Hand-over note after the visit to a university swarm laboratory

They run experiments with dozens of robots on a table and want a tiny swarm robot: one that drives about, avoids things and talks to its neighbours. Schools would use the same one. Together they need 500 a year.

What they asked for:
- The robots live in trays with pockets 50 mm square and 35 mm deep. Each must fit its pocket complete and weigh no more than 35 g.
- It drives at 300 mm/s or more on a smooth, dry, indoor table, and turns on the spot.
- One charge lasts 1.4 hours of ordinary running. The charging racks have 5 V leads with USB Micro-B plugs.
- It notices an obstacle 15 mm ahead of its front.
- It exchanges messages with neighbours on any side and can tell which side a message came from. The user can adjust the reach, up to 1 m. The lamps and wireless networks of an ordinary laboratory must not upset this.
- A fingertip can switch it off on the table. It can also be reset from above while it stands there, and must take a 10 N press in doing so.
- New software can be loaded without taking the robot apart.
- A technician can change the battery or a drive with a screwdriver, tweezers and a soldering iron.

The maker is a small electronics assembly shop. The robots are put together by hand at a bench, and at this volume the shop will keep no more than one moulding tool for the product.

# The design

**What has to share a 50 mm pocket**

The pocket and the 35 g limit leave little room for anything that does only one job. The driving loads are tiny: 35 g weighs 0.34 N. The 10 N finger is thirty times that, so the finger sizes the structure.

A moulded shell would protect the parts, but it takes width and uses up the one moulding tool. I make the circuit boards the chassis instead: two round decks of 1.6 mm FR4, 40 mm across. The lower carries drive, charger and obstacle sensors; the upper carries messages and the main controller.

For motion, vibrating legs need no gears, but I can't count on them for a straight line at 300 mm/s. Two wheels and a skid give speed and turn on the spot. The wheels are 22 mm across, with the axle 6 mm behind the middle. The skid is a clear 3 mm lamp without a flange, soldered dome down 21.4 mm ahead of the axle. The lower deck has flats 34 mm apart, so the wheels tuck in beside it.

**Two motors on one short line**

Between the hub rims there are 35.4 mm. Common 10 x 12 mm gearmotors are about 24 mm long, so two end to end need 48 mm. A 6 mm coreless motor with a planetary gearbox is 17 mm long to its nose, and two fit with their caps facing and 2 mm between them for the leads; the noses reach 0.3 mm into the wheels' dishes.

At 100:1 and 3.7 V it turns at 365 rpm, and 365/60 x π x 22 gives 420 mm/s. I need that much because the voltage falls as the battery empties. The controller stops the robot at 3.1 V, and the coil takes 0.035 A x 3.7 V / 0.15 A = 0.86 V even when the motor runs free. What is left gives 420 x (3.1 - 0.86) / (3.7 - 0.86) = 331 mm/s running free. Load costs 420 / 4.3 = 98 mm/s for each mN m, so the 31 mm/s over the 300 covers 0.32 mN m a wheel for rolling, skid and bridge. At 120:1 it would be 276 mm/s.

The motor gives 1.4 mN m running and 4.3 mN m stalled. Even if the wheels carried the whole 30 g at a friction of 0.8, each could use only 0.8 x 0.294 N / 2 x 11 mm = 1.3 mN m. The tyres slip before the motors labour.

The wheel overhangs on the gearbox's plain bearing. A 10 N press at the reset button puts 7.4 N on the left wheel, 1.3 N on the right and 1.3 N on the skid. The 2 mm nylon shaft is weakest where its flat begins, 1.0 mm from the wheel's middle plane: 7.4 N x 1.0 mm / 0.48 mm³ is about 15 MPa, or 31 MPa if the flat's sharp end doubles it; damp nylon yields at about 45 MPa.

The hub gets the moulding tool. It is ABS, with a groove for a 16 x 2.5 O-ring, stretched to a 17 mm bore as the tyre. Four crush ribs, 0.1 mm tight on the diameter, hold it on the flatted shaft, so a thumb seats it without glue.

Each gearmotor is glued into a holder that is also a battery shelf. Left and right differ, and the shelf, cross bore and keyway would need two tools with slides. At 500 of each I print them in PA12 powder. Two 1.4 mm screws from below hold each one, where the battery doesn't hide them.

**The battery decides the height**

Running draws 2 x 0.073 A for the motors, 0.035 A for logic and sensors and 0.03 A for the emitters: 0.21 A. For 1.4 hours I need 0.3 Ah, and a battery worn to 80% must still hold it, so it has to start with 0.211 x 1.4 / 0.8 = 0.37 Ah. A 600 mAh pouch of about 8 x 25 x 30 mm would double the time, but only 23 mm is free between the two board connectors. A 552030 pouch, 20 mm wide and 300 mAh, fits but lasts 0.300 / 0.211 = 1.42 h only while it is new. I take the 702030, as wide, 1.5 mm thicker and 380 mAh.

The stack sets the 17.7 mm between decks: 8 mm of holder, 0.3 mm of foam tape, 7 mm of pouch and 2.4 mm of air. It also leaves 2.7 mm between tyres and upper deck. Clipped leads hang 0.7 mm into the air gap, so 1.7 mm is left. Tolerance takes 0.3, swelling 0.7 and a pressed deck, by estimate, 0.3. That leaves 0.4 mm, and a 0.1 mm polyester film on the pouch brings it to 0.3. The film also turns down the pouch's rear side, where a connector stands 0.75 mm away.

**One post for a 10 N finger**

Three or four pillars would be stiffer, but the rim is full of sensors. I use one brass post, 3.2 mm across, and link the circuits by two plug-in headers. The header pins stop 0.3 mm short, so the post alone sets the spacing.

The button is 14.9 mm from the post, which makes 149 N mm. At the tapped end the section is 2.9 mm over the flute bottoms with a 2 mm hole: 149 / 1.85 mm³ = 81 MPa; half-hard C360 brass yields at about 310 MPa. The stud's neck is only 1.5 mm, so the joint must not open. To keep the whole shoulder shut, from the 2.2 mm hole out to 2.9 mm, the nut must pull with 149 N mm / 0.57 mm = 261 N, or 148 MPa in the neck. Tightening twists the neck too, which makes about 200 MPa, so the pull must stay between 261 and 400 N; the nut's torque, near 0.13 N m, has to be set on samples. The screw at the lower end must pull as hard, which adds 261 / 3.5 mm² = 75 MPa beside its thread; the sum is 156 MPa, half the brass's yield.

**Hearing from every side**

Radio would carry the messages but not tell the side, and it would share the air with the laboratory's networks. Infrared carries them, tells the side and keeps off those bands. Phototransistors see 30 degrees either way, so four would leave gaps of 30 degrees and six close the circle. Every 60 degrees I put a 38 kHz receiver for the data, a phototransistor for signal strength and an emitter under the rim. The carrier separates the data from room light. A trimmer sets the emitters' supply from 1.7 to 3.2 V, and so the reach.

Three reflective sensors, 32 degrees apart, watch the front. If the tyres grip at 5 m/s², the robot stops from its full 350 mm/s in 12 mm, which leaves about 8 ms to react within the 15 mm asked.

**Wiring, building, mending**

A dual bridge, limited to 0.2 A a motor, drives the 0.15 A stall. The cell gives 0.6 A against a worst draw of 0.55 A. Each motor has 25 mm leads to its own keyed plug, laid in loops beside or under the battery. The battery's two leads are soldered through the lower deck. No wire crosses a moving joint.

The boards are etched, routed and reflowed; the post is turned from reeded rod; pads and film are cut on steel-rule dies. The board order asks for a 5 mm rail along two opposite edges of each panel, for the oven's conveyor.

Assembly runs upward. The lower deck gets its sockets, switch, skid and front sensors. Holder, gearmotor and wheel go on as one unit each side. The motor plugs go in while there is room, then pads, battery, film and headers. The upper deck comes with its post already fitted; its nut is tightened before the receiver beside it is soldered. It plugs on, and one M2 screw from below closes the robot. Mending runs backwards from that screw. A drive is changed with its holder, because the motor is glued in, and the battery must be peeled off first.

**Against the note**

- Pocket: met. 43.4 mm over the hub bosses, 42.2 mm from front phototransistor to switch lever, 31.4 mm high.
- Mass: met, 30 g, of which the pouch is 8.4 g.
- Speed: not shown at the end of a charge. It is 331 mm/s running free at the 3.1 V where the controller stops the robot; the loaded speed has to be measured, and if it is under 300 mm/s, that voltage must rise. The controller also caps the speed at 350 mm/s, going by the battery's voltage, to keep the stopping distance: fresh from the charger, at 4.2 V, the wheels could do 420 x (4.2 - 0.86) / (3.7 - 0.86) = 494 mm/s, and the robot would need 24 mm to stop.
- Turning on the spot: met, by opposite wheel speeds.
- Running time: met with a new battery, 0.380 / 0.211 = 1.80 h. One worn to 80% has 0.8 x 0.380 / 0.211 = 1.44 h, but the charge that stays in it below 3.1 V has to be measured; if that is more than the 0.04 h over, the battery must be changed sooner.
- Charging lead: met, Micro-B socket at the rear.
- Obstacle at 15 mm: not shown. The sensor's catalogue range is 0.2 to 4 mm, and the obstacle is 16.6 mm from its face. To be tested, on dark surfaces above all; if the signal is too weak, a sensor with a longer range must go in.
- Messages: all sides covered by layout, and the trimmer on top adjusts the reach; telling the side, 1 m reach and immunity to lamps and networks to be tested.
- Reset from above with a 10 N press: the button is on top, and post and shaft hold if nut and screw are tight; decks, holders and the 0.3 mm sag are to be tested.
- Switching off: missed. Off is the end beside the charging socket, so a finger pushes from the free side, but 30 g resists it with only about 0.2 N and such a switch takes 1 N or more, so the robot slides before the switch does. A push-on, push-off button on the upper deck, pressed down against the table, must replace it; room and a header pin for it have to be found. The pocket lets it stand 35 - 26.3 = 8.7 mm above that deck. The model below still has the old switch, and I won't release it before that is changed.
- New software: met, through five holes in each deck.
- Repair: met with the three tools, though a drive takes the longer route.
- One moulding tool: met, for the hub.

The weak spots are my own trades. The battery has 0.3 mm to spare above its film. The post has 0.45 mm of brass beside its thread at the flutes. There are no wheel encoders, so distance is only estimated. The lower deck's ground is two stitched pours, not an unbroken plane, and the upper deck's serial clock has a poor return path.

design.py (build123d, millimetres) builds the pieces and their assembly, and ends with product, the parts list, where each made piece names the folder of its shop programs. Its other words: bodies: what moves as one, the first standing still; joins: how the copies of a body hold; joints: a tree, each at 0 in the pose drawn; couples: gears, screws, belts and cables; rolls: how it runs on the floor; cables: drawn only; order: each copy with the way it comes from, and how far; show: about six seconds of the product at work; along: threaded on before the wire is fixed; yearly: how many are made in a year; spec: the ratings, loads, sizes and flows of such a product; drives: what moves each axis; unit: two parts of one bought reducer or screw. Part 1 of 2:

FILE: design.py
"""Swarm micro-robot: two round boards, two gearmotors and a cell. The front is -x, the left wheel is at -y."""

import math

from build123d import *


# Boards
BOARD_D = 40
BOARD_T = 1.6
FLATS = 34  # across the lower board, between the wheels
REAR_FLAT = 19.7  # the USB socket's flared mouth hangs over it
LOWER_TOP = 7
POST_L = 17.7
LOWER_Z = LOWER_TOP - BOARD_T
UPPER_Z = LOWER_TOP + POST_L
UPPER_TOP = UPPER_Z + BOARD_T
LEAD_HOLE = 0.8
FINE_HOLE = 0.7
TAIL = 2.3  # a clipped lead, below the face that its part stands on
PORT_PITCH = 1.27  # the five programming holes of each board
UPPER_PORT = (1.1, -17.1)
LOWER_PORT = (-5.5, 15.3)

# Post
POST_AT = (-11.5, -9.7)
POST_D = 3.2
FLUTES = 16
FLUTE_DEEP = 0.15
FLUTE_R = 0.25
POST_THREAD = 2
POST_PITCH = 0.4
POST_THREAD_L = 4.4
POST_DRILL_L = 5.8
STUD_L = 3.5  # at the upper end, for the nut
RELIEF = (1.5, 0.9)  # at the stud's root: across, long
POST_HOLE = 2.2
POST_SCREW_L = 5  # from below
POST_SCREW_HEAD = (3.5, 1.3)  # JIS B 1111 pan head
NUT = (4, 1.6)  # ISO 4032 M2: across the flats, high

# Wheels
WHEEL_D = 22
CORD = 2.5
AXLE_X = 6
AXLE_Z = WHEEL_D / 2
WHEEL_Y = 19.5
HUB_D = 17.8
HUB_W = 3.6
HUB_EDGE = 0.5
DISH_D = 13.2
DISH_FLOOR_D = 12.4
WEB = 1.2
BOSS_D = 3.8
BOSS_OUT = 2.2  # from the wheel's middle plane
WEB_IN = 1.0  # the web's inner face
MOUTH = (1.5, 0.7)  # the bore's outer end, which stops on the shaft's tip: across, long
# The hub is a push fit on the 2 mm D-shaft. Four crush ribs grip and square it, so that a thumb (25 N) seats it and the gears bear no more
HUB_TIGHT = 0.1  # over the ribs, on the diameter
HUB_RELIEF = 0.1  # between the ribs, on the diameter
RIB_R = 0.2
RIB_PITCH = 1  # two on the flat, which carry the torque without play
RIB_ANGLE = 100  # between the two on the round
LEAD_IN = 0.3
ROOT_R = 0.3

# Gearmotor, from its end cap outward; 6 mm planetary type
MOTOR_D = 6
MOTOR_Y = 1.0
CAP_L = 0.8
CAN_L = 7.6
CAN_WALL = 0.35
GEARHEAD_L = 7.8
RING_D = 4.8
NOSE_D = 4
NOSE_L = 0.8
SHAFT_D = 2
SHAFT_L = 3
FLAT_DEEP = 0.5
FLAT_L = 2.5
CLIP = (1.5, 2.4, 0.6)  # wide, long, proud: it joins motor and gearhead, and keys them in the holder
ROTOR_SHAFT_D = 0.8
COIL_D = 5
MAGNET_D = 4
SUN_D = 1.2
STAGES = 3
STAGE_L = 2.2
TAB_PITCH = 1.4
TAB = (0.6, 0.8, 0.3)
POTTING = (1.8, 3, 0.7)  # on the cap, over the tabs and the leads' joints: wide, high, proud
RATIO = 100
TOP_SPEED = 350  # mm a second, where the drive controller caps it
JOINT_Z = CAP_L + CAN_L
NOSE_Z = JOINT_Z + GEARHEAD_L + NOSE_L

# Motor holders, mostly
HOLDER_L = 11
HOLDER_Y = FLATS / 2 - HOLDER_L / 2
FLANGES = (6.1, 5.4)  # ahead of the axle, behind it
BLOCK_W = 8.1
HOLDER_H = 8
SHOULDER_R = 2
FLANGE_T = 2
AXLE_UP = AXLE_Z - LOWER_TOP
SEAT_D = MOTOR_D + 0.2  # with room for glue
GLUE_HOLE = 1.5
DRAFT = 1
KEYWAY_W = CLIP[0] + 0.3
CLIP_STOP = MOTOR_Y + JOINT_Z - CLIP[1] / 2 - HOLDER_Y
FOOT_X = 4.6
FOOT_Y = 2.8
FOOT_HOLE = 1.5
FOOT_D = 3  # boss for a screw from under the board
FOOT_H = 4.8
PILOT_D = 1.15
PILOT_L = 3.9
PEG_D = 1.3
PEG_L = 1.2
HOLDER_SCREW = (1.4, 0.6, 5)  # thread, pitch, length
HOLDER_SCREW_HEAD = (2.6, 1.1)
SHELF_W = 6.6  # each holder carries the cell on a shelf, between three lips
SHELF_T = 1.2
GUSSET = (1.6, 4)  # under the shelf: wide, high
LIP = (1, 2.4, 1.8)  # thick, wide, high
REAR_LIP_Y = 12  # beside the rear link
CELL_PLAY = 0.3  # to each lip

# It has 1.7 mm of room above: 0.3 for its tolerance, 0.7 for swelling and 0.3 for a finger on the upper board leave 0.4
CELL_X = 1
CELL_W = 20
CELL_L = 27  # the pouch, at its full thickness
CELL_T = 7
CELL_R = 1.6
CELL_EDGE = 1.4  # radius of its upper edges
CELL_Y = 0.8
SEAL = (0.3, 3.5)  # folded up along both sides: thick, high
TAPED_L = 4  # the protection board under amber tape, on the seal at its left end
TAPED_T = 2.6
TAPED_UP = 1.9  # from the pouch's underside
WRAP = (5.5, 5.5)  # the tape goes on round the pouch, past the post: long, high
TAPED_STEP = (4.1, 1.3)  # where the red lead comes out
TAPE = (16, 6, 0.3)
TAPE_R = 0.5
TAPE_Y = HOLDER_Y - HOLDER_L / 2 + SHELF_W / 2
GUARD = (CELL_W - CELL_EDGE, CELL_L, 0.1)  # film between the pouch and the upper board's parts
GUARD_FLAP = (0, 10, 4.5)  # it goes on down the rear side, past the link: from y, to y, long below the edge
CELL_Z = LOWER_TOP + HOLDER_H + TAPE[2]
CELL_FRONT = CELL_X - CELL_W / 2
CELL_LEFT = CELL_Y - CELL_L / 2
CELL_RIGHT = CELL_Y + CELL_L / 2
CELL_LEAD_Z = CELL_Z + TAPED_UP + TAPED_T / 2
CELL_WIRE = 1.0
CELL_HOLES = [(-4.4, -15.3), (-6.4, -15.3)]  # plus, minus

# The motors' plugs and sockets: Molex PicoBlade, 2 ways. Each stands alone, with two opposite faces of its plug free for jaws
MOTOR_WIRE = 0.5
MOTOR_LEAD_L = 25
LEAD_BEND = 1.8
MOTOR_SOCKETS = [(12.75, 0, 0), (-1.2, -2.1, 0)]  # the middle of the pins: the left motor's behind the axle, the right one's ahead of it
MOTOR_SOCKET = (3.2, 4.25, 4.2)  # deep, wide, high
MOTOR_SOCKET_OFF = -0.45  # from the pins to the middle of the body
PLUG_NOSE = (2.2, 3.2, 2.5)
PLUG_KEY = 1  # a rib in a slot of the socket's wall
PLUG_TOP = 5.7
PLUG_PITCH = 1.25
PLUG_PIN = 0.3
PLUG_HOLE = 0.5
PLUG_CONTACT = (0.8, 2.8)  # square, long
CONTACT_TOP = 4.9
# Corners of the loops in which the red and the blue lead are stowed: the left motor's behind the cell, the right one's under it
LEAD_LOOPS = [[[(10.1, -4.2, 13.0), (12.5, -7.0, 13.0), (12.8, -7.0, 17.0)], [(10.1, -4.2, 11.8), (13.8, -7.9, 11.8), (13.8, -7.9, 15.8)]],
              [[(-1.5, 4.2, 13.2), (-6.4, 4.2, 14.3), (-6.4, -1.5, 14.3)], [(-1.5, 3.8, 11.4), (-6.0, 3.8, 12.2), (-6.0, -2.7, 13.7)]]]
LEAD_OUT = 4.1  # from the axle to a lead's first corner

# Parts on the lower board
BUMP = (2.5, 7, 4)  # Vishay TCRT1000, upright on its leads: deep, wide, high
BUMP_R = 18.3
BUMP_STEP = 32
BUMP_PITCH = 1.7
BUMP_EYE = 1.7
SKID_AT = (-15.4, 0, 45)  # turned, so that an iron reaches its leads beside the front socket
LAMP_D = 3
LAMP_PITCH = 2.54  # T-1 package
DRIVE_CPU_AT = (-6.1, 5.7)
DRIVER_AT = (-5.3, -7.7)
BULK_AT = (-8.6, -14.6)
BULK = (3.2, 1.6, 1.6)  # EIA 3216 case
SWITCH_AT = (14.3, -8.8)
USB_AT = (17.8, 0)
USB = (5, 7.5, 2.5)  # Molex 105017-0001: four legs through the board, and four lands under the front of the shell
USB_MOUTH = (6.9, 1.85)  # USB Micro-B receptacle
USB_FLARE = (0.5, 0.25)  # the mouth's lead-in: long, outward
USB_REAR_LEG = (-2.35, 2.5)
USB_FRONT_LEG = (0.35, 3.5)
USB_LEG = (0.25, 0.6, 1)  # thick; wide at the rear, in front
USB_HOLE = 0.85
USB_SLOT = (1.3, 0.6)
SLIDE_SWITCH_L = 8.5
SLIDE_SWITCH_W = 3.7
SLIDE_SWITCH_H = 3.5
SLIDE_SWITCH_LEVER = (2, 1.5, 5)
SLIDE_SWITCH_TRAVEL = 2
SLIDE_SWITCH_PITCH = 2.5
SLIDE_SWITCH_HOLE = 0.9

# Links between the boards: a socket on each, and a long header between them
LINKS = [(-13.3, 4.2), (13.75, 7.4)]
LINK_PITCH = 2  # 2 mm headers with 0.5 mm square pins
LINK_PIN = 0.5
LINK_BODY = (4, 6)
SOCKET_H = 4.3
SOCKET_LIFT = 0.5  # the surface-mount socket stands on its tails
SOCKET_TAILS = (1.75, 3, 0.2)  # their feet come out beside the body: heel and toe from the middle, thick
SOCKET_DEEP = 3.6
PIN_SPARE = 0.3  # left under the pins, so that the post alone spaces the boards
CONTACT_GRIP = 0.04  # the springs close so far on a pin, and the strips on their pins and contacts
BAR_T = 2
BAR_Z = UPPER_Z - SOCKET_LIFT - SOCKET_H - BAR_T

# Parts on the upper board. Six channels at 60 degrees, from the front round to the left; places are (outward, sideways)
CHANNELS = [180 + 60 * k for k in range(6)]
DECODER_AT = [(17.0, -1.3), (18.0, -1.7), (17.0, 0.4), (17.2, 2.7), (16.9, -4.4), (17.1, 3.0)]
EYE_AT = [(15.4, 5.2), (15.4, 3.8), (14.0, 6.3), (15.3, -3.3), (15.5, 1.0), (15.0, -2.5)]
EMITTER_AT = [(18, 0), (18, -1.4), (18, 2.3), (18, 0), (17.6, -5.3), (18, 2.0)]  # the fifth hangs under its decoder, behind the cell and clear of the right tyre
DECODER = (2.5, 6.6, 4.8)  # deep, wide, high
DECODER_LENS = (3.3, 1.1)  # across, proud
DECODER_PITCH = 1.2
SHIELD_T = 0.2
SHIELD_W = 4.6
EYE_UP = 2.4
EYE_FLANGE = (3.6, 1)
EYE_BACK = 1.3  # from its holes to its flange
EYE_L = 4.4
EYE_HOLE = 0.85
EMITTER = (1.9, 3.2, 2.7)  # deep, wide, high
EMITTER_WINDOW = 2.2
MAIN_CPU_AT = (0.6, -2.55)
CHIP_H = 1.1
QFP_PITCH = 0.8
TSSOP_PITCH = 0.65
REGULATOR_AT = (10.5, 6.2)
REGULATOR = (3, 3, 0.9)  # VSON-8 package
TRIMMER_AT = (10.0, -2.1)
TRIMMER = (3.0, 3.6, 0.8)
TRIMMER_H = 1.5
BUTTON_AT = (3.2, -12.0)
BUTTON = (3.3, 3.0, 1.0)
BUTTON_H = 2.4
PLUNGER_D = 1.7
BUTTON_TRAVEL = 0.2
ADD_ON_AT = (-12.6, 4.5)
ADD_ON = (2.9, 3.0, 4.2)
ADD_ON_PITCH = 1.27
TEST_PADS = [(8.4, 0.4), (9.4, -5.7), (-16.2, -9)]
SPARE_PADS_AT = (-9.2, 7, -25)

ON_FLOOR = (Align.CENTER, Align.CENTER, Align.MIN)
HANGING = (Align.CENTER, Align.CENTER, Align.MAX)


def row(count, pitch):
    return [(k - (count - 1) / 2) * pitch for k in range(count)]


def on_rim(angle, outward, sideways=0):
    """x, y and heading of a part that looks outward at that angle."""
    c, s = math.cos(math.radians(angle)), math.sin(math.radians(angle))
    return outward * c - sideways * s, outward * s + sideways * c, angle


def moved(place, points):
    x, y, angle = place
    return [(x + u, y + v) for u, v, _ in (on_rim(angle, *point) for point in points)]


BUMPS = [on_rim(180 + turn, BUMP_R) for turn in row(3, BUMP_STEP)]
DECODERS = [on_rim(angle, *at) for angle, at in zip(CHANNELS, DECODER_AT)]
EYES = [on_rim(angle, *at) for angle, at in zip(CHANNELS, EYE_AT)]
EMITTERS = [on_rim(angle, *at) for angle, at in zip(CHANNELS, EMITTER_AT)]
FEET = [(-FOOT_X, -FOOT_Y), (FOOT_X, FOOT_Y)]  # of the right holder
PEGS = [(-FOOT_X, FOOT_Y), (FOOT_X, -FOOT_Y)]
SCREW_HOLES = [(AXLE_X + x, side * (HOLDER_Y + y)) for side in (-1, 1) for x, y in FEET]
PEG_HOLES = [(AXLE_X + x, side * (HOLDER_Y + y)) for side in (-1, 1) for x, y in PEGS]
BUMP_PINS = [(0, y) for y in row(4, BUMP_PITCH)]
LAMP_PINS = [(0, y) for y in row(2, LAMP_PITCH)]
LINK_PINS = [(x, y) for y in row(3, LINK_PITCH) for x in row(2, LINK_PITCH)]
PORT_PINS = [(x, 0) for x in row(5, PORT_PITCH)]
SWITCH_PINS = [(x, 0) for x in row(3, SLIDE_SWITCH_PITCH)]
USB_REAR_LEGS, USB_FRONT_LEGS = ([(x, side * y) for side in (-1, 1)] for x, y in (USB_REAR_LEG, USB_FRONT_LEG))
PLUG_PINS = [(0, y) for y in row(2, PLUG_PITCH)]


# Made pieces

def make_lower_board():
    with BuildPart() as board:
        with BuildSketch():
            Circle(BOARD_D / 2)
            with Locations((REAR_FLAT, 0)):
                Rectangle(2 * BOARD_D, FLATS, align=(Align.MAX, Align.CENTER), mode=Mode.INTERSECT)
            with Locations(*moved((*USB_AT, 0), USB_FRONT_LEGS)):
                SlotOverall(*USB_SLOT, mode=Mode.SUBTRACT)
        extrude(amount=BOARD_T)
        with Locations(POST_AT):
            Hole(POST_HOLE / 2)
        with Locations(*SCREW_HOLES, *PEG_HOLES):
            Hole(FOOT_HOLE / 2)
        with Locations(*moved((*SWITCH_AT, 90), SWITCH_PINS)):
            Hole(SLIDE_SWITCH_HOLE / 2)
        with Locations(*moved((*USB_AT, 0), USB_REAR_LEGS)):
            Hole(USB_HOLE / 2)
        with Locations(*CELL_HOLES, *moved(SKID_AT, LAMP_PINS), *[at for link in LINKS for at in moved((*link, 0), LINK_PINS)]):
            Hole(LEAD_HOLE / 2)
        with Locations(*moved((*LOWER_PORT, 0), PORT_PINS), *[at for bump in BUMPS for at in moved(bump, BUMP_PINS)]):
            Hole(FINE_HOLE / 2)
        with Locations(*[at for socket in MOTOR_SOCKETS for at in moved(socket, PLUG_PINS)]):
            Hole(PLUG_HOLE / 2)
    return board.part


def make_upper_board():
    with BuildPart() as board:
        with BuildSketch():
            Circle(BOARD_D / 2)
        extrude(amount=BOARD_T)
        with Locations(POST_AT):
            Hole(POST_HOLE / 2)
        with Locations(*[at for eye in EYES for at in moved(eye, LAMP_PINS)]):
            Hole(EYE_HOLE / 2)
        with Locations(*moved((*UPPER_PORT, 0), PORT_PINS)):
            Hole(FINE_HOLE / 2)
    return board.part


def reeded_section():
    """Section of the drawn rod: round, with shallow round flutes."""
    with BuildSketch() as section:
        Circle(POST_D / 2)
        with PolarLocations(POST_D / 2 - FLUTE_DEEP + FLUTE_R, FLUTES):
            Circle(FLUTE_R, mode=Mode.SUBTRACT)
    return section.sketch


def make_post():
    core = (POST_THREAD - POST_PITCH) / 2
    point = core / math.tan(math.radians(59))
    with BuildPart() as post:
        extrude(reeded_section(), amount=POST_L)
        with BuildSketch(Plane.XZ):  # tapped hole in the lower end
            Polygon((0, 0), (POST_THREAD / 2, 0), (POST_THREAD / 2, POST_THREAD_L), (core, POST_THREAD_L), (core, POST_DRILL_L), (0, POST_DRILL_L + point), align=None)
        revolve(axis=Axis.Z, mode=Mode.SUBTRACT)
        with Locations((0, 0, POST_L)):
            Cylinder(RELIEF[0] / 2, RELIEF[1], align=ON_FLOOR)
        with Locations((0, 0, POST_L + STUD_L)):
            Cylinder(POST_THREAD / 2, STUD_L - RELIEF[1], align=HANGING)
        chamfer(post.edges().group_by(Axis.Z)[-1], LEAD_IN)
    return post.part


def make_wheel_hub():
    """About z, the outer face up."""
    taper = math.tan(math.radians(DRAFT))
    bore = (SHAFT_D + HUB_RELIEF) / 2
    flat = bore - FLAT_DEEP
    floor, tip = WEB - WEB_IN, BOSS_OUT - MOUTH[1]
    rib_out, rib_start = (SHAFT_D - HUB_TIGHT) / 2 + RIB_R, LEAD_IN - WEB_IN
    ribs = [(x, rib_out - FLAT_DEEP) for x in row(2, RIB_PITCH)] + [on_rim(turn - 90, rib_out)[:2] for turn in row(2, RIB_ANGLE)]
    with BuildPart() as hub:
        with BuildSketch(Plane.XZ) as section:
            Polygon((bore, LEAD_IN - WEB_IN), (bore + LEAD_IN, -WEB_IN), (DISH_FLOOR_D / 2, -WEB_IN),
                    (DISH_D / 2, -HUB_W / 2), (HUB_D / 2, -HUB_W / 2), (HUB_D / 2, HUB_W / 2), (DISH_D / 2, HUB_W / 2), (DISH_FLOOR_D / 2, floor),
                    (BOSS_D / 2 + 2 * taper, floor), (BOSS_D / 2, BOSS_OUT), (MOUTH[0] / 2, BOSS_OUT), (MOUTH[0] / 2, tip), (bore, tip), align=None)
            fillet(section.vertices().filter_by_position(Axis.X, DISH_FLOOR_D / 2 - 0.1, HUB_D), HUB_EDGE)
            fillet(section.vertices().group_by(Axis.Y)[-1].sort_by(Axis.X)[-1], HUB_EDGE / 2)
            fillet([v for v in section.vertices() if v.X < BOSS_D and math.isclose(v.Y, floor)], ROOT_R)
            with Locations(((WHEEL_D - CORD) / 2, 0)):  # the tyre's groove
                Circle(CORD / 2, mode=Mode.SUBTRACT)
        revolve(axis=Axis.Z)
        with BuildSketch(Plane.YZ):  # key for the 0.5 mm flat of the 2 mm shaft
            Polygon((flat, LEAD_IN - WEB_IN), (flat + LEAD_IN, -WEB_IN), (bore + 0.4, -WEB_IN), (bore + 0.4, tip), (flat, tip), align=None)
        extrude(amount=bore + 0.1, both=True)
        with Locations(*[(x, y, rib_start) for x, y in ribs]):  # crush ribs, each with a lead-in
            Cone(RIB_R / 4, RIB_R, LEAD_IN / 2, align=ON_FLOOR)
            with Locations((0, 0, LEAD_IN / 2)):
                Cylinder(RIB_R, tip - rib_start - LEAD_IN / 2, align=ON_FLOOR)
    return hub.part


def lip_section():
    """A lip whose face toward the cell is at x = 0, with a lead-in; it stands on z = 0 and reaches down halfway into the shelf."""
    thick, _, high = LIP
    with BuildSketch(Plane.XZ) as section:
        Polygon((0, -SHELF_T / 2), (thick, -SHELF_T / 2), (thick, high), (LEAD_IN, high), (0, high - 2 * LEAD_IN), align=None)
    return section.sketch


def holder(cell_end):
    """The seat runs along y, the wheel is at +y; cell_end is the pouch's end on that side, from the robot's middle."""
    inner, half = -HOLDER_L / 2, BLOCK_W / 2
    front, rear = (CELL_X - AXLE_X + way * (CELL_W / 2 + CELL_PLAY) for way in (-1, 1))
    stop, shelf_front = cell_end + CELL_PLAY - HOLDER_Y, CELL_X - AXLE_X - TAPE[0] / 2 - LEAD_IN
    under, rear_y = HOLDER_H - SHELF_T, REAR_LIP_Y - HOLDER_Y
    with BuildPart() as part:
        with BuildSketch(Plane.XZ) as section:
            Polygon((-FLANGES[0], 0), (FLANGES[1], 0), (FLANGES[1], FLANGE_T), (half, FLANGE_T), (half, HOLDER_H),
                    (-half, HOLDER_H), (-half, FLANGE_T), (-FLANGES[0], FLANGE_T), align=None)
            fillet(section.vertices().group_by(Axis.Y)[-1], SHOULDER_R)
            fillet(section.vertices().group_by(Axis.Y)[1].sort_by(Axis.X)[1:3], ROOT_R)
        extrude(amount=HOLDER_L / 2, both=True)
        with Locations(*FEET):
            Cylinder(FOOT_D / 2, FOOT_H, align=ON_FLOOR)
        with BuildSketch(Plane.XY.offset(HOLDER_H)):  # shelf for the cell, with an arm to each lip
            with Locations((shelf_front, inner)):
                Rectangle(half - shelf_front, SHELF_W, align=Align.MIN)
            with Locations((front - LIP[0], inner)):
                Rectangle(-front, GUSSET[0], align=Align.MIN)
            with Locations((0, rear_y)):
                Rectangle(rear + LIP[0], LIP[1], align=(Align.MIN, Align.CENTER))
            with Locations((0, 0)):
                Rectangle(LIP[1], stop + LIP[0], align=(Align.CENTER, Align.MIN))
        extrude(amount=-SHELF_T)
        with BuildSketch(Plane.XZ.offset(-inner)):
            Polygon((front, under), (-half, under - GUSSET[1]), (0, under - GUSSET[1]), (0, under), align=None)
        extrude(amount=-GUSSET[0])
        for x, y, heading, wide in ((front, inner + GUSSET[0] / 2, 180, GUSSET[0]), (rear, rear_y, 0, LIP[1]), (0, stop, 90, LIP[1])):
            extrude(above(HOLDER_H, x, y, heading) * lip_section(), amount=wide / 2, both=True)
        with Locations(Location((0, 0, AXLE_UP), (-90, 0, 0))):
            Cylinder(SEAT_D / 2, 2 * HOLDER_L, mode=Mode.SUBTRACT)
        with Locations(Location((0, HOLDER_L / 2 - LEAD_IN, AXLE_UP), (-90, 0, 0))):
            Cone(SEAT_D / 2, SEAT_D / 2 + LEAD_IN / 2, LEAD_IN, align=ON_FLOOR, mode=Mode.SUBTRACT)
        with Locations((0, CLIP_STOP, 0)):  # keyway for the gearmotor's clip, which stops on its end
            Box(KEYWAY_W, HOLDER_L, AXLE_UP, align=(Align.CENTER, Align.MIN, Align.MIN), mode=Mode.SUBTRACT)
        with Locations((0, 0, HOLDER_H)):
            Cylinder(GLUE_HOLE / 2, HOLDER_H - AXLE_UP, align=HANGING, mode=Mode.SUBTRACT)
        with Locations(*FEET):  # blind pilot holes, with a lead-in
            Cylinder(PILOT_D / 2, PILOT_L, align=ON_FLOOR, mode=Mode.SUBTRACT)
            Cone(PILOT_D / 2 + LEAD_IN, PILOT_D / 2, LEAD_IN, align=ON_FLOOR, mode=Mode.SUBTRACT)
        with Locations(*PEGS):
            Cylinder(PEG_D / 2, PEG_L, align=HANGING)
        chamfer(part.edges().group_by(Axis.Z)[0], LEAD_IN)
    return part.part


def make_motor_holder():
    return holder(CELL_RIGHT)


def make_left_motor_holder():
    with BuildPart() as part:
        add(holder(-CELL_LEFT))
        mirror(about=Plane.XZ, mode=Mode.REPLACE)
    return part.part


def make_tape_pad():
    with BuildPart() as pad:
        with BuildSketch():
            RectangleRounded(TAPE[0], TAPE[1], TAPE_R)
        extrude(amount=TAPE[2])
    return pad.part


def make_cell_guard():
    with BuildPart() as guard:
        with BuildSketch():
            with Locations((-CELL_EDGE / 2, 0)):
                RectangleRounded(*GUARD[:2], CELL_R)
        extrude(amount=GUARD[2])
        with BuildSketch(Plane.XZ.offset(-GUARD_FLAP[1])):
            with Locations((CELL_W / 2 - CELL_EDGE, -CELL_EDGE)):
                Circle(CELL_EDGE + GUARD[2])
                Circle(CELL_EDGE, mode=Mode.SUBTRACT)
                Rectangle(CELL_W, CELL_W, align=Align.MIN, mode=Mode.INTERSECT)
            with Locations((CELL_W / 2, -CELL_EDGE)):
                Rectangle(GUARD[2], GUARD_FLAP[2], align=(Align.MIN, Align.MAX))
        extrude(amount=GUARD_FLAP[1] - GUARD_FLAP[0])
    return guard.part


# Bought: tyre, fasteners

def make_tyre():
    """As it sits: stretched from a bore of 16 to 17."""
    with BuildPart() as tyre:
        Torus((WHEEL_D - CORD) / 2, CORD / 2)
    return tyre.part


def pan_head_screw(thread, pitch, length, head_d, head_h):
    with BuildPart() as screw:
        Cylinder(head_d / 2, head_h, align=ON_FLOOR)
        fillet(screw.edges().group_by(Axis.Z)[-1], 0.45 * head_h)
        with BuildSketch(Plane.XZ) as wing:  # cross recess
            Polygon((-thread / 2, head_h), (thread / 2, head_h), (0.15 * thread, 0.3), (-0.15 * thread, 0.3), align=None)
        for plane in (Plane.XZ, Plane.YZ):
            extrude(plane * wing.sketch_local, amount=thread / 8, both=True, mode=Mode.SUBTRACT)
        Cylinder(thread / 2, length, align=HANGING)
        chamfer(screw.edges().group_by(Axis.Z)[0], pitch / 2)
    return screw.part


def make_post_screw():
    return pan_head_screw(POST_THREAD, POST_PITCH, POST_SCREW_L, *POST_SCREW_HEAD)


def make_post_nut():
    with BuildPart() as nut:
        with BuildSketch():
            RegularPolygon(NUT[0] / 2, 6, major_radius=False)
        extrude(amount=NUT[1])
        with BuildSketch(Plane.XZ):  # the bore, and the chamfers on the corners
            Polygon((POST_THREAD / 2, 0), (0.45 * NUT[0], 0), (0.6 * NUT[0], 0.35), (0.6 * NUT[0], NUT[1] - 0.35), (0.45 * NUT[0], NUT[1]), (POST_THREAD / 2, NUT[1]), align=None)
        revolve(axis=Axis.Z, mode=Mode.INTERSECT)
    return nut.part


def make_holder_screw():
    return pan_head_screw(*HOLDER_SCREW, *HOLDER_SCREW_HEAD)


# Bought: gearmotor. Its axis is z, from the end cap at 0 to the shaft; its clip is at -y

def make_motor_cap():
    """The tabs and the joints of the insulated leads are potted; the leads leave toward +x."""
    with BuildPart() as cap:
        Cylinder(MOTOR_D / 2, CAP_L, align=ON_FLOOR)
        chamfer(cap.edges().group_by(Axis.Z)[0], 0.2)
        with BuildSketch():
            RectangleRounded(*POTTING[:2], 0.4)
        extrude(amount=-POTTING[2])
        add(make_motor_tabs(), mode=Mode.SUBTRACT)
        with Locations(*[Location((0, y, -POTTING[2] / 2), (0, 90, 0)) for y in row(2, TAB_PITCH)]):
            Cylinder(MOTOR_WIRE / 2, POTTING[0], align=ON_FLOOR, mode=Mode.SUBTRACT)
        with Locations((0, 0, CAP_L)):
            Cylinder(ROTOR_SHAFT_D / 2 + 0.03, CAP_L / 2, align=HANGING, mode=Mode.SUBTRACT)
    return cap.part


def make_motor_tabs():
    with BuildPart() as tabs:
        with Locations(*[(0, y, -POTTING[2] / 2) for y in row(2, TAB_PITCH)]):
            Box(*TAB, align=(Align.MAX, Align.CENTER, Align.CENTER))
    return tabs.part


def make_motor_can():
    """Steel can, with the magnet that stands inside the coil on its front wall."""
    with BuildPart() as can:
        with Locations((0, 0, CAP_L)):
            Cylinder(MOTOR_D / 2, CAN_L, align=ON_FLOOR)
            Cylinder(MOTOR_D / 2 - CAN_WALL, CAN_L - CAN_WALL, align=ON_FLOOR, mode=Mode.SUBTRACT)
        with Locations((0, 0, JOINT_Z)):
            Cylinder(MAGNET_D / 2, CAN_L - 1.6, align=HANGING)
        Hole(ROTOR_SHAFT_D / 2 + 0.03)
    return can.part


def make_rotor():
    """Self-supporting coil on its commutator disc, shaft and pinion."""
    with BuildPart() as rotor:
        with Locations((0, 0, CAP_L + 0.6)):
            Cylinder(COIL_D / 2, CAN_L - 1.4, align=ON_FLOOR)
        with Locations((0, 0, CAP_L + 1.3)):
            Cylinder(MAGNET_D / 2 + 0.15, CAN_L, align=ON_FLOOR, mode=Mode.SUBTRACT)
        with Locations((0, 0, CAP_L / 2 + 0.05)):
            Cylinder(ROTOR_SHAFT_D / 2, JOINT_Z, align=ON_FLOOR)
        with Locations((0, 0, JOINT_Z + 0.05)):
            Cylinder(SUN_D / 2, STAGE_L / 2, align=ON_FLOOR)
    return rotor.part


def make_gearhead():
    with BuildPart() as housing:
        with Locations((0, 0, JOINT_Z)):
            Cylinder(MOTOR_D / 2, GEARHEAD_L, align=ON_FLOOR)
            Cylinder(NOSE_D / 2, GEARHEAD_L + NOSE_L, align=ON_FLOOR)
            with Locations((0, -MOTOR_D / 2, 0)):
                Box(CLIP[0], 2 * CLIP[2], CLIP[1])
            Cylinder(MOTOR_D / 2, CLIP[1], align=HANGING, mode=Mode.SUBTRACT)
            Cylinder(RING_D / 2, STAGES * STAGE_L + 0.15, align=ON_FLOOR, mode=Mode.SUBTRACT)
        Hole(SHAFT_D / 2 + 0.03)
    return housing.part


def make_output_shaft():
    planet_d = (RING_D - SUN_D) / 2 - 0.1
    with BuildPart() as output:
        for k in range(STAGES):
            with Locations((0, 0, JOINT_Z + 0.1 + k * STAGE_L)):
                with PolarLocations((RING_D + SUN_D) / 4, 3, start_angle=40 * k):
                    Cylinder(planet_d / 2, STAGE_L - 0.8, align=ON_FLOOR)
            with Locations((0, 0, JOINT_Z + 0.1 + (k + 1) * STAGE_L)):
                Cylinder(RING_D / 2 - 0.2, 0.8, align=HANGING)
        with Locations((0, 0, JOINT_Z + STAGE_L)):
            Cylinder(SUN_D / 2, (STAGES - 1) * STAGE_L, align=ON_FLOOR)
        with Locations((0, 0, NOSE_Z + SHAFT_L)):
            Cylinder(SHAFT_D / 2, NOSE_Z + SHAFT_L - JOINT_Z - STAGES * STAGE_L, align=HANGING)
            with Locations((0, SHAFT_D - FLAT_DEEP, 0)):
                Box(SHAFT_D, SHAFT_D, FLAT_L, align=HANGING, mode=Mode.SUBTRACT)
    return output.part


# Bought: cell, lying on z = 0

def make_cell_pouch():
    with BuildPart() as pouch:
        with BuildSketch():
            RectangleRounded(CELL_W, CELL_L, CELL_R)
        extrude(amount=CELL_T)
        fillet(pouch.edges().group_by(Axis.Z)[-1], CELL_EDGE)
        fillet(pouch.edges().group_by(Axis.Z)[0], 0.4)
        Box(CELL_W, CELL_L, SEAL[0], align=ON_FLOOR)
        with GridLocations(CELL_W - SEAL[0], 0, 2, 1):
            Box(SEAL[0], CELL_L, SEAL[1], align=ON_FLOOR)
    return pouch.part


def make_cell_protection():
    with BuildPart() as taped:
        with Locations((0, -CELL_L / 2 - TAPED_L, TAPED_UP)):
            Box(CELL_W + 0.2, TAPED_L + 3, TAPED_T, align=(Align.CENTER, Align.MIN, Align.MIN))
        with Locations((-CELL_W / 2, -CELL_L / 2 - TAPED_L, TAPED_UP)):
            Box(2 * TAPED_STEP[0], 2 * TAPED_STEP[1], TAPED_T, align=ON_FLOOR, mode=Mode.SUBTRACT)
        fillet(taped.edges().filter_by_position(Axis.Y, -CELL_L, -CELL_L / 2), 0.5)
        with Locations((0, -CELL_L / 2, 0)):
            Box(CELL_W + 0.2, *WRAP, align=(Align.CENTER, Align.MIN, Align.MIN))
        add(make_cell_pouch(), mode=Mode.SUBTRACT)
    return taped.part


# Bought: parts of the boards. Each stands on z = 0 and looks along +x, but the slide switch along -y

def pins(places, side, low, high):
    with BuildPart() as leads:
        with Locations(*[(x, y, low) for x, y in places]):
            Box(side, side, high - low, align=ON_FLOOR)
    return leads.part


def make_bump_sensor():
    with BuildPart() as housing:
        Box(*BUMP, align=ON_FLOOR)
        chamfer(housing.edges().filter_by(Axis.Z), 0.1)
        with BuildSketch(Plane.YZ.offset(BUMP[0] / 2)):  # emitter and receiver, behind dark windows
            with Locations(*[(y, BUMP[2] / 2) for y in row(2, 1.6 * BUMP_EYE)]):
                Circle(BUMP_EYE / 2)
        extrude(amount=-0.1, mode=Mode.SUBTRACT)
    return housing.part


def make_bump_leads():
    return pins(BUMP_PINS, 0.4, -TAIL, 0)


def make_skid_lamp():
    """It has no flange, and stands clear of the joints round it."""
    with BuildPart() as lamp:
        Cylinder(LAMP_D / 2, LOWER_Z - LAMP_D / 2, align=ON_FLOOR)
        with Locations((0, 0, LOWER_Z - LAMP_D / 2)):
            Sphere(LAMP_D / 2)
        add(make_skid_leads(), mode=Mode.SUBTRACT)
    return lamp.part


def make_skid_leads():
    with BuildPart() as leads:
        add(pins(LAMP_PINS, 0.4, -TAIL, 0))
        with Locations(*[(x, 0.8 * y) for x, y in LAMP_PINS]):  # anvil and post, cast into the lens
            Box(0.4, 0.6, 1.7, align=ON_FLOOR)
        with Locations(*[(x, 0.6 * y, 1.7) for x, y in LAMP_PINS]):
            Box(0.4, 1.2, 1, align=ON_FLOOR)
    return leads.part


def chip_body(wide, long):
    with BuildPart() as body:
        with BuildSketch(Plane.XY.offset(CHIP_H / 2 + 0.05)) as plan:
            Rectangle(wide, long)
            chamfer(plan.vertices(), 0.3)
        extrude(plan.sketch, amount=CHIP_H / 2 - 0.05, both=True, taper=12)
        with Locations((0.9 - wide / 2, long / 2 - 0.9, CHIP_H)):  # pin 1
            Cylinder(0.35, 0.1, mode=Mode.SUBTRACT)
    return body.part


def gull_wings(wide, count, pitch, sides):
    root, top = wide / 2, CHIP_H / 2 + 0.12
    with BuildPart() as lead:
        with BuildSketch(Plane.XZ):
            Polygon((root, top), (root + 0.4, top), (root + 0.6, 0.15), (root + 1.1, 0.15), (root + 1.1, 0), (root + 0.48, 0), (root + 0.28, top - 0.15), (root, top - 0.15), align=None)
        extrude(amount=0.22 * pitch, both=True)
    with BuildPart() as leads:
        with PolarLocations(0, sides):
            with GridLocations(0, pitch, 1, count):
                add(lead.part)
    return leads.part


def make_main_controller():
    return chip_body(10, 10)


def make_main_controller_leads():
    return gull_wings(10, 11, QFP_PITCH, 4)


def make_drive_controller():
    return chip_body(7, 7)


def make_drive_controller_leads():
    return gull_wings(7, 8, QFP_PITCH, 4)


def make_motor_driver():
    return chip_body(4.4, 5)


def make_motor_driver_leads():
    return gull_wings(4.4, 8, TSSOP_PITCH, 2)


def make_emitter_regulator():
    with BuildPart() as body:
        Box(*REGULATOR, align=ON_FLOOR)
        with Locations((0.6 - REGULATOR[0] / 2, REGULATOR[1] / 2 - 0.6, REGULATOR[2])):  # pin 1
            Cylinder(0.2, 0.1, mode=Mode.SUBTRACT)
    return body.part


def make_bulk_capacitor():
    with BuildPart() as body:
        with BuildSketch():
            Rectangle(BULK[0] - 0.2, BULK[1])
        extrude(amount=BULK[2], taper=2)
        chamfer(body.edges().group_by(Axis.Z)[-1].sort_by(Axis.X)[0], 0.3)  # marks the plus end
    return body.part


def make_bulk_terminals():
    with BuildPart() as terminals:
        with GridLocations(BULK[0] - 0.05, 0, 2, 1):
            Box(0.15, 1.2, 0.9, align=ON_FLOOR)
    return terminals.part


def make_slide_switch_body():
    with BuildPart() as body:
        with Locations(Location((0, 0, SLIDE_SWITCH_W / 2), (90, 0, 0))):
            Box(SLIDE_SWITCH_L - 0.4, SLIDE_SWITCH_W - 0.4, SLIDE_SWITCH_H)
            with Locations((0, 0, 0.4)):  # steel frame folded round the base
                Box(SLIDE_SWITCH_L, SLIDE_SWITCH_W, SLIDE_SWITCH_H - 0.8)
            with Locations((0, 0, SLIDE_SWITCH_H / 2)):
                Box(SLIDE_SWITCH_LEVER[0] + SLIDE_SWITCH_TRAVEL + 0.2, SLIDE_SWITCH_LEVER[1] + 0.2, 2, mode=Mode.SUBTRACT)
        with Locations(*[(x, y, -1.2) for x, y in SWITCH_PINS]):
            Box(0.6, 0.4, 4)
    return body.part


def make_slide_switch_lever():
    wide, thick, out = SLIDE_SWITCH_LEVER
    with BuildPart() as lever:
        with Locations(Location((SLIDE_SWITCH_TRAVEL / 2, 0.95 - SLIDE_SWITCH_H / 2, SLIDE_SWITCH_W / 2), (90, 0, 0))):
            Box(wide, thick, out + 0.95, align=ON_FLOOR)
    return lever.part


def usb_section(wide, high):
    with BuildSketch(Plane.YZ) as section:
        with Locations((0, USB[2] / 2)):
            Rectangle(wide, high)
        chamfer(section.vertices().group_by(Axis.Y)[0], 0.3 * high)
        fillet(section.vertices().group_by(Axis.Y)[-1], 0.15 * high)
    return section.sketch


def usb_flare(wide, high):
    long, out = USB_FLARE
    return [Pos(X=USB[0] / 2 - long) * usb_section(wide, high), Pos(X=USB[0] / 2) * usb_section(wide + 2 * out, high + 2 * out)]


def make_usb_shell():
    thick, rear, front = USB_LEG
    with BuildPart() as shell:
        extrude(usb_section(*USB[1:]), amount=USB[0] / 2, both=True)
        loft(usb_flare(*USB[1:]))
        with Locations(*[(x, y, -BOARD_T) for x, y in USB_REAR_LEGS]):
            Box(thick, rear, BOARD_T + thick, align=ON_FLOOR)
        with Locations(*[(x, y, -BOARD_T) for x, y in USB_FRONT_LEGS]):
            Box(front, thick, BOARD_T + USB[2] / 2, align=ON_FLOOR)
        extrude(usb_section(*USB_MOUTH), amount=USB[0] / 2, both=True, mode=Mode.SUBTRACT)
        loft(usb_flare(*USB_MOUTH), mode=Mode.SUBTRACT)
    return shell.part


def make_usb_tongue():
    with BuildPart() as tongue:
        extrude(Pos(X=-USB[0] / 2) * usb_section(*USB_MOUTH), amount=1.4, dir=(1, 0, 0))
        with Locations((-0.4, 0, USB[2] / 2 + 0.35)):
            Box(USB[0] - 0.8, 5, 0.6)
    return tongue.part


def socket_strip(lift):
    with BuildPart() as strip:
        with Locations((0, 0, lift)):
            Box(*LINK_BODY, SOCKET_H, align=ON_FLOOR)
        with Locations(*[(x, y, lift + SOCKET_H) for x, y in LINK_PINS]):
            Box(1 - CONTACT_GRIP, 1 - CONTACT_GRIP, SOCKET_H, align=HANGING, mode=Mode.SUBTRACT)
    return strip.part


def socket_contacts(lift):
    with BuildPart() as contacts:
        with Locations(*[(x, y, lift + SOCKET_H - LEAD_IN) for x, y in LINK_PINS]):
            Box(1, 1, SOCKET_H - LEAD_IN, align=HANGING)
            Box(LINK_PIN - CONTACT_GRIP, LINK_PIN - CONTACT_GRIP, SOCKET_DEEP - LEAD_IN, align=HANGING, mode=Mode.SUBTRACT)
    return contacts.part


def make_lower_socket():
    return socket_strip(0)


def make_lower_contacts():
    with BuildPart() as contacts:
        add(socket_contacts(0))
        add(pins(LINK_PINS, 0.5, -TAIL, 0))
    return contacts.part


def make_upper_socket():
    return socket_strip(SOCKET_LIFT)


def make_upper_contacts():
    heel, toe, thick = SOCKET_TAILS
    with BuildPart() as contacts:
        add(socket_contacts(SOCKET_LIFT))
        with BuildSketch(Plane.XZ):  # a tail, from its contact down to the board and out beside the body
            Polygon((LINK_PITCH / 2, SOCKET_LIFT), (LINK_PITCH / 2, SOCKET_LIFT - thick), (heel - thick, SOCKET_LIFT - thick), (heel, 0), (toe, 0), (toe, thick),
                    (heel + thick / 2, thick), (heel - thick / 2, SOCKET_LIFT), align=None)
        tail = extrude(amount=LINK_PIN / 2, both=True, mode=Mode.PRIVATE)
        with PolarLocations(0, 2):
            with GridLocations(0, LINK_PITCH, 1, 3):
                add(tail)
    return contacts.part


def make_header_pins():
    return pins(LINK_PINS, LINK_PIN, LOWER_TOP + SOCKET_H - SOCKET_DEEP + PIN_SPARE - BAR_Z, BAR_T + SOCKET_DEEP - PIN_SPARE)


def make_header_bar():
    with BuildPart() as bar:
        Box(*LINK_BODY, BAR_T, align=ON_FLOOR)
        with GridLocations(LINK_BODY[0], LINK_PITCH, 2, 2):  # where the strip snaps
            Box(0.5, 0.5, BAR_T, rotation=(0, 0, 45), align=ON_FLOOR, mode=Mode.SUBTRACT)
        with Locations(*LINK_PINS):
            Box(LINK_PIN - CONTACT_GRIP, LINK_PIN - CONTACT_GRIP, BAR_T, align=ON_FLOOR, mode=Mode.SUBTRACT)
    return bar.part


def plug_nose(play):
    """Plan of the plug's nose, with the rib that keys it."""
    with BuildSketch() as plan:
        with Locations((MOTOR_SOCKET_OFF, 0)):
            Rectangle(PLUG_NOSE[0] + play, PLUG_NOSE[1] + play)
            Rectangle(MOTOR_SOCKET[0] / 2 + play, PLUG_KEY + play, align=(Align.MAX, Align.CENTER))
    return plan.sketch


def make_motor_socket():
    with BuildPart() as socket:
        with Locations((MOTOR_SOCKET_OFF, 0)):
            Box(*MOTOR_SOCKET, align=ON_FLOOR)
        extrude(Pos(Z=MOTOR_SOCKET[2]) * plug_nose(0.1), amount=-PLUG_NOSE[2] - 0.1, mode=Mode.SUBTRACT)
        add(pins(PLUG_PINS, PLUG_PIN - CONTACT_GRIP, 0, MOTOR_SOCKET[2]), mode=Mode.SUBTRACT)
    return socket.part


def make_motor_socket_pins():
    return pins(PLUG_PINS, PLUG_PIN, -TAIL, MOTOR_SOCKET[2] - 0.6)


def make_motor_plug():
    with BuildPart() as plug:
        with Locations((MOTOR_SOCKET_OFF, 0, MOTOR_SOCKET[2])):
            Box(*MOTOR_SOCKET[:2], PLUG_TOP - MOTOR_SOCKET[2], align=ON_FLOOR)
        extrude(Pos(Z=MOTOR_SOCKET[2]) * plug_nose(0), amount=-PLUG_NOSE[2])
        add(pins(PLUG_PINS, PLUG_CONTACT[0] - CONTACT_GRIP, 0, PLUG_TOP), mode=Mode.SUBTRACT)
    return plug.part


def make_plug_contacts():
    with BuildPart() as contacts:
        add(pins(PLUG_PINS, PLUG_CONTACT[0], CONTACT_TOP - PLUG_CONTACT[1], CONTACT_TOP))
        add(pins(PLUG_PINS, PLUG_PIN - CONTACT_GRIP, 0, MOTOR_SOCKET[2] - LEAD_IN), mode=Mode.SUBTRACT)
    return contacts.part


def make_decoder():
    deep, wide, high = DECODER
    with BuildPart() as body:
        Box(deep, wide, high, align=ON_FLOOR)
        with GridLocations(0, wide - 0.7, 1, 2):  # ears either side of the shield
            Box(deep, 0.7, high + 0.3, align=ON_FLOOR)
        chamfer(body.edges().group_by(Axis.Z)[-1].filter_by(Axis.Y), 0.25)
        with BuildSketch(Plane.XY.offset(high / 2)):
            with Locations((deep / 2, 0)):
                Ellipse(DECODER_LENS[1] + SHIELD_T, DECODER_LENS[0] / 2)
            with Locations((deep / 2, 0)):
                Rectangle(wide, wide, align=(Align.MIN, Align.MIN), mode=Mode.INTERSECT)
        revolve(axis=Axis((0, 0, high / 2), (1, 0, 0)))
    return body.part

def make_decoder_shield():
    """The shield, and the four leads at the back."""
    deep, wide, high = DECODER
    front, back = deep / 2, -deep / 2
    with BuildPart() as shield:
        with BuildSketch(Plane.YZ.offset(front)):
            with Locations((0, 0.2)):
                Rectangle(SHIELD_W, high + SHIELD_T - 0.2, align=(Align.CENTER, Align.MIN))
            with Locations((-0.3, high / 2)):
                Rectangle(wide - 0.6 + 2 * SHIELD_T, 2.2)
                with Locations((-wide / 2, 0)):
                    Rectangle(1.6, 0.8, mode=Mode.SUBTRACT)
            with Locations((0, high / 2)):
                Circle(DECODER_LENS[0] / 2 + 0.05, mode=Mode.SUBTRACT)
        extrude(amount=SHIELD_T)
        with BuildSketch(Plane.XY.offset(high)) as flap:
            with Locations((0.15, 0)):
                Rectangle(deep - 0.3, SHIELD_W)
            chamfer(flap.vertices().group_by(Axis.X)[0], 0.7)
        extrude(amount=SHIELD_T)
        with Locations((front, 0, high + SHIELD_T)):  # slot along the fold
            Box(2 * SHIELD_T, 2.8, 0.8, mode=Mode.SUBTRACT)
        with Locations(*[(front, -wide / 2, high / 2 + z) for z in row(2, 1.5)]):  # two fingers round the side
            Box(1.4, SHIELD_T, 0.7, align=(Align.MAX, Align.MAX, Align.CENTER))
        with Locations(*[(back, y) for y in row(4, DECODER_PITCH)]):
            Box(SHIELD_T, 0.45, 2, align=(Align.MAX, Align.CENTER, Align.MIN))
            Box(0.6, 0.45, SHIELD_T, align=(Align.MAX, Align.CENTER, Align.MIN))
    return shield.part


def make_phototransistor():
    with BuildPart() as body:
        with Locations(Location((EYE_BACK, 0, EYE_UP), (0, 90, 0))):
            Cylinder(EYE_FLANGE[0] / 2, EYE_FLANGE[1], align=ON_FLOOR)
            Cylinder(LAMP_D / 2, EYE_L - LAMP_D / 2, align=ON_FLOOR)
            with Locations((0, 0, EYE_L - LAMP_D / 2)):
                Sphere(LAMP_D / 2)
    return body.part


def make_phototransistor_leads():
    side = 0.45
    with BuildPart() as leads:
        for _, y in LAMP_PINS:
            with BuildLine(Plane.XZ.offset(-y)) as path:
                FilletPolyline((0, -TAIL), (0, EYE_UP), (EYE_BACK, EYE_UP), radius=0.6)
            with BuildSketch(Plane.XY.offset(-TAIL)):
                with Locations((0, y)):
                    Rectangle(side, side)
            sweep(path=path.line)
    return leads.part


def make_emitter():
    deep, _, high = EMITTER
    with BuildPart() as body:
        Box(*EMITTER, align=ON_FLOOR)
        chamfer(body.edges().group_by(Axis.X)[-1], 0.1)
        with Locations(Location((deep / 2, 0, high / 2), (0, 90, 0))):  # reflector cup, with the die on its floor
            Cone(EMITTER_WINDOW / 2 - 0.3, EMITTER_WINDOW / 2, 0.4, align=HANGING, mode=Mode.SUBTRACT)
            with Locations((0, 0, -0.4)):
                Box(0.4, 0.4, 0.2, align=ON_FLOOR)
    return body.part


def make_trimmer_base():
    with BuildPart() as base:
        Box(*TRIMMER, align=ON_FLOOR)
        chamfer(base.edges().filter_by(Axis.Z).group_by(Axis.Y)[-1], 0.5)
        Hole(0.5)
    return base.part


def make_trimmer_rotor():
    with BuildPart() as rotor:
        with Locations((0, 0, TRIMMER_H)):
            Cylinder(TRIMMER[0] / 2, 0.25, align=HANGING)
            Cone(0.9, 1.15, TRIMMER_H - TRIMMER[2] - 0.03, align=HANGING)
            Cone(0.55, 0.9, 0.35, align=HANGING, mode=Mode.SUBTRACT)
            with PolarLocations(0, 2, angular_range=180):  # cross slot
                Box(2.2, 0.45, 0.4, align=HANGING, mode=Mode.SUBTRACT)
        with Locations((0, 0, 0.2)):
            Cylinder(0.47, TRIMMER[2], align=ON_FLOOR)
    return rotor.part


def make_button_case():
    with BuildPart() as case:
        with BuildSketch() as plan:
            Rectangle(*BUTTON[:2])
            chamfer(plan.vertices(), 0.55)
        extrude(amount=BUTTON[2])
        with Locations((0, 0, BUTTON[2])):
            Cone(1.4, 1.2, 0.4, align=ON_FLOOR)
        with GridLocations(BUTTON[0], 1.4, 2, 2):  # solder lugs
            Box(0.7, 0.5, 0.5, align=ON_FLOOR)
        with Locations((0, 0, BUTTON[2] - 0.2 - BUTTON_TRAVEL)):
            Cylinder(PLUNGER_D / 2 + 0.03, BUTTON_H, align=ON_FLOOR, mode=Mode.SUBTRACT)
    return case.part


def make_button_plunger():
    with BuildPart() as plunger:
        with Locations((0, 0, BUTTON_H)):
            Cylinder(PLUNGER_D / 2, BUTTON_H - BUTTON[2] + 0.2, align=HANGING)
        fillet(plunger.edges().group_by(Axis.Z)[-1], 0.15)
    return plunger.part


def make_add_on_socket():
    with BuildPart() as strip:
        with Locations((0, 0, 0.2)):
            Box(*ADD_ON, align=ON_FLOOR)
        with Locations((0, 0, ADD_ON[2] + 0.2)):
            with GridLocations(ADD_ON_PITCH, ADD_ON_PITCH, 2, 2):
                Box(0.7, 0.7, 3, align=HANGING, mode=Mode.SUBTRACT)
                Box(0.4 - CONTACT_GRIP, 0.4 - CONTACT_GRIP, ADD_ON[2], align=HANGING, mode=Mode.SUBTRACT)
    return strip.part


def make_add_on_tails():
    with BuildPart() as tails:
        with GridLocations(ADD_ON_PITCH, ADD_ON[1], 2, 2):
            Box(0.4, 2.2, 0.2, align=ON_FLOOR)
        with GridLocations(ADD_ON_PITCH, ADD_ON_PITCH, 2, 2):
            Box(0.4, 0.4, 1.4, align=ON_FLOOR)
    return tails.part


# Places

def above(z, x, y, angle=0):
    return Location((x, y, z), (0, 0, angle))


def below(z, x, y, angle=0):
    return Location((x, y, z), (0, 0, angle)) * Rotation(180, 0, 0)


def on_axle(y):
    """Left and right, with z outward and y up."""
    return [Location(Plane((AXLE_X, side * y, AXLE_Z), x_dir=(-side, 0, 0), z_dir=(0, side, 0))) for side in (-1, 1)]


if __name__ == "__main__":
    def copies(make, places):
        piece = make()
        return [place * piece for place in places]

    motors, wheels = on_axle(MOTOR_Y), on_axle(WHEEL_Y)
    motor_sockets = [above(LOWER_TOP, *at) for at in MOTOR_SOCKETS]
    bumps = [above(LOWER_TOP, *at) for at in BUMPS]
    lower_links = [above(LOWER_TOP, *at) for at in LINKS]
    upper_links = [below(UPPER_Z, *at) for at in LINKS]
    headers = [above(BAR_Z, *at) for at in LINKS]
    decoders = [above(UPPER_TOP, *at) for at in DECODERS]
    eyes = [above(UPPER_TOP, *at) for at in EYES]
    assembly = Compound(children=[
        above(LOWER_Z, 0, 0) * make_lower_board(),  # Lower board-1
        above(UPPER_Z, 0, 0) * make_upper_board(),  # Upper board-1
        above(LOWER_TOP, *POST_AT) * make_post(),  # Post-1
        below(LOWER_Z, *POST_AT) * make_post_screw(),  # Post screw-1
        above(UPPER_TOP, *POST_AT) * make_post_nut(),  # Post nut-1
        above(LOWER_TOP, AXLE_X, HOLDER_Y) * make_motor_holder(),  # Motor holder-1
        above(LOWER_TOP, AXLE_X, -HOLDER_Y) * make_left_motor_holder(),  # Left motor holder-1
        *copies(make_holder_screw, [below(LOWER_Z, *at) for at in SCREW_HOLES]),  # Holder screw
        *copies(make_motor_can, motors),  # Motor can
        *copies(make_motor_cap, motors),  # Motor cap
        *copies(make_motor_tabs, motors),  # Motor tabs
        *copies(make_rotor, motors),  # Rotor
        *copies(make_gearhead, motors),  # Gearhead
        *copies(make_output_shaft, motors),  # Output shaft
        *copies(make_motor_socket, motor_sockets),  # Motor socket
        *copies(make_motor_socket_pins, motor_sockets),  # Motor socket pins
        *copies(make_motor_plug, motor_sockets),  # Motor plug
        *copies(make_plug_contacts, motor_sockets),  # Plug contacts
        *copies(make_wheel_hub, wheels),  # Wheel hub
        *copies(make_tyre, wheels),  # Tyre
        *copies(make_tape_pad, [above(LOWER_TOP + HOLDER_H, CELL_X, side * TAPE_Y) for side in (-1, 1)]),  # Tape pad
        above(CELL_Z, CELL_X, CELL_Y) * make_cell_pouch(),  # Cell pouch-1
        above(CELL_Z, CELL_X, CELL_Y) * make_cell_protection(),  # Cell protection-1
        above(CELL_Z + CELL_T, CELL_X, CELL_Y) * make_cell_guard(),  # Cell guard-1
        *copies(make_bump_sensor, bumps),  # Bump sensor
        *copies(make_bump_leads, bumps),  # Bump leads
        below(LOWER_Z, *SKID_AT) * make_skid_lamp(),  # Skid lamp-1
        below(LOWER_Z, *SKID_AT) * make_skid_leads(),  # Skid leads-1
        above(LOWER_TOP, *DRIVE_CPU_AT, 90) * make_drive_controller(),  # Drive controller-1
        above(LOWER_TOP, *DRIVE_CPU_AT, 90) * make_drive_controller_leads(),  # Drive controller leads-1
        above(LOWER_TOP, *DRIVER_AT, 180) * make_motor_driver(),  # Motor driver-1
        above(LOWER_TOP, *DRIVER_AT, 180) * make_motor_driver_leads(),  # Motor driver leads-1
        above(LOWER_TOP, *BULK_AT, -90) * make_bulk_capacitor(),  # Bulk capacitor-1
        above(LOWER_TOP, *BULK_AT, -90) * make_bulk_terminals(),  # Bulk terminals-1
        above(LOWER_TOP, *SWITCH_AT, 90) * make_slide_switch_body(),  # Power switch-1
        above(LOWER_TOP, *SWITCH_AT, 90) * make_slide_switch_lever(),  # Switch lever-1
        above(LOWER_TOP, *USB_AT) * make_usb_shell(),  # USB socket-1
        above(LOWER_TOP, *USB_AT) * make_usb_tongue(),  # USB tongue-1
        *copies(make_lower_socket, lower_links),  # Lower socket
        *copies(make_lower_contacts, lower_links),  # Lower contacts
        *copies(make_header_bar, headers),  # Header bar
        *copies(make_header_pins, headers),  # Header pins
        *copies(make_upper_socket, upper_links),  # Upper socket
        *copies(make_upper_contacts, upper_links),  # Upper contacts
        *copies(make_decoder, decoders),  # Decoder
        *copies(make_decoder_shield, decoders),  # Decoder shield
        *copies(make_phototransistor, eyes),  # Phototransistor
        *copies(make_phototransistor_leads, eyes),  # Phototransistor leads
        *copies(make_emitter, [below(UPPER_Z, *at) for at in EMITTERS]),  # Emitter
        above(UPPER_TOP, *MAIN_CPU_AT, 90) * make_main_controller(),  # Main controller-1
        above(UPPER_TOP, *MAIN_CPU_AT, 90) * make_main_controller_leads(),  # Main controller leads-1
        above(UPPER_TOP, *REGULATOR_AT, 180) * make_emitter_regulator(),  # Emitter regulator-1
        above(UPPER_TOP, *TRIMMER_AT) * make_trimmer_base(),  # Trimmer-1
        above(UPPER_TOP, *TRIMMER_AT) * make_trimmer_rotor(),  # Trimmer rotor-1
        above(UPPER_TOP, *BUTTON_AT) * make_button_case(),  # Reset button-1
        above(UPPER_TOP, *BUTTON_AT) * make_button_plunger(),  # Button plunger-1
        above(UPPER_TOP, *ADD_ON_AT) * make_add_on_socket(),  # Add-on socket-1
        above(UPPER_TOP, *ADD_ON_AT) * make_add_on_tails(),  # Add-on tails-1
    ])


def unit(name, *parts):
    """The pieces of one bought unit: (piece, material, finish, grams)."""
    return {piece: {"bought": name, "material": material, "finish": finish, "grams": grams} for piece, material, finish, grams in parts}


def each(piece, count):
    return [f"{piece}-{k + 1}" for k in range(count)]


def put(pieces, k=1, way=(0, 0, 1), travel=12):
    return {"put": [f"{piece}-{k}" for piece in pieces], "from": list(way), "travel": travel}


def bent(corners, radius):
    """Points and headings along a wire that runs from corner to corner, and rounds each."""
    corners = [Vector(*at) for at in corners]
    ways = [(b - a).normalized() for a, b in zip(corners, corners[1:])]
    through = [(corners[0], ways[0])]
    for corner, before, after in zip(corners[1:], ways, ways[1:]):
        half = math.radians(before.get_angle(after)) / 2
        crown = corner + (after - before).normalized() * radius * (1 / math.cos(half) - 1)
        through += [(corner - before * radius * math.tan(half), before), (crown, (before + after).normalized()), (corner + after * radius * math.tan(half), after)]
    return [[[round(v, 3) for v in vector] for vector in pair] for pair in (*through, (corners[-1], ways[-1]))]


def motor_lead(k, side, pole, colour):
    """From its tab out between the motors, round its loop and down into its plug."""
    y, z = side * (MOTOR_Y - POTTING[2] / 2), AXLE_Z - row(2, TAB_PITCH)[pole]
    loop, pin = LEAD_LOOPS[k - 1][pole], moved(MOTOR_SOCKETS[k - 1], PLUG_PINS)[1 - pole]
    over_plug = max(loop[-1][2], LOWER_TOP + PLUG_TOP + LEAD_BEND)
    corners = [(AXLE_X, y, z), (AXLE_X - side * LEAD_OUT, y, z), *loop, (*pin, over_plug), (*pin, LOWER_TOP + CONTACT_TOP)]
    return {"d": MOTOR_WIRE, "finish": colour, "through": [["chassis", *point] for point in bent(corners, LEAD_BEND)]}


DOWN = (0, 0, -1)
SIDES = [("left", 1, -1), ("right", 2, 1)]
HOLDERS = {"left": "Left motor holder", "right": "Motor holder"}
GEARMOTOR = ["Motor can", "Motor cap", "Motor tabs", "Rotor", "Gearhead", "Output shaft"]
WHEEL_SPEED = round(math.degrees(TOP_SPEED / AXLE_Z))

product = {
    "name": "Swarm micro-robot",
    "yearly": 500,
    "pieces": {
        "Lower board": {"folder": "lower_board", "material": "FR4", "finish": "red mask"},
        "Upper board": {"folder": "upper_board", "material": "FR4", "finish": "red mask"},
        "Post": {"folder": "post", "material": "brass C360", "finish": "brass",
                 "threads": [{"male": True, "d": POST_THREAD, "pitch": POST_PITCH, "from": [0, 0, POST_L + STUD_L], "to": [0, 0, POST_L + RELIEF[1]]}]},
        "Motor holder": {"folder": "motor_holder", "material": "PA12", "finish": "#c0201c plastic"},
        "Left motor holder": {"folder": "left_motor_holder", "material": "PA12", "finish": "#c0201c plastic"},
        "Wheel hub": {"folder": "wheel_hub", "material": "ABS", "finish": "#f2ac30 plastic"},
        "Tape pad": {"folder": "tape_pad", "material": "foam", "finish": "white foam"},
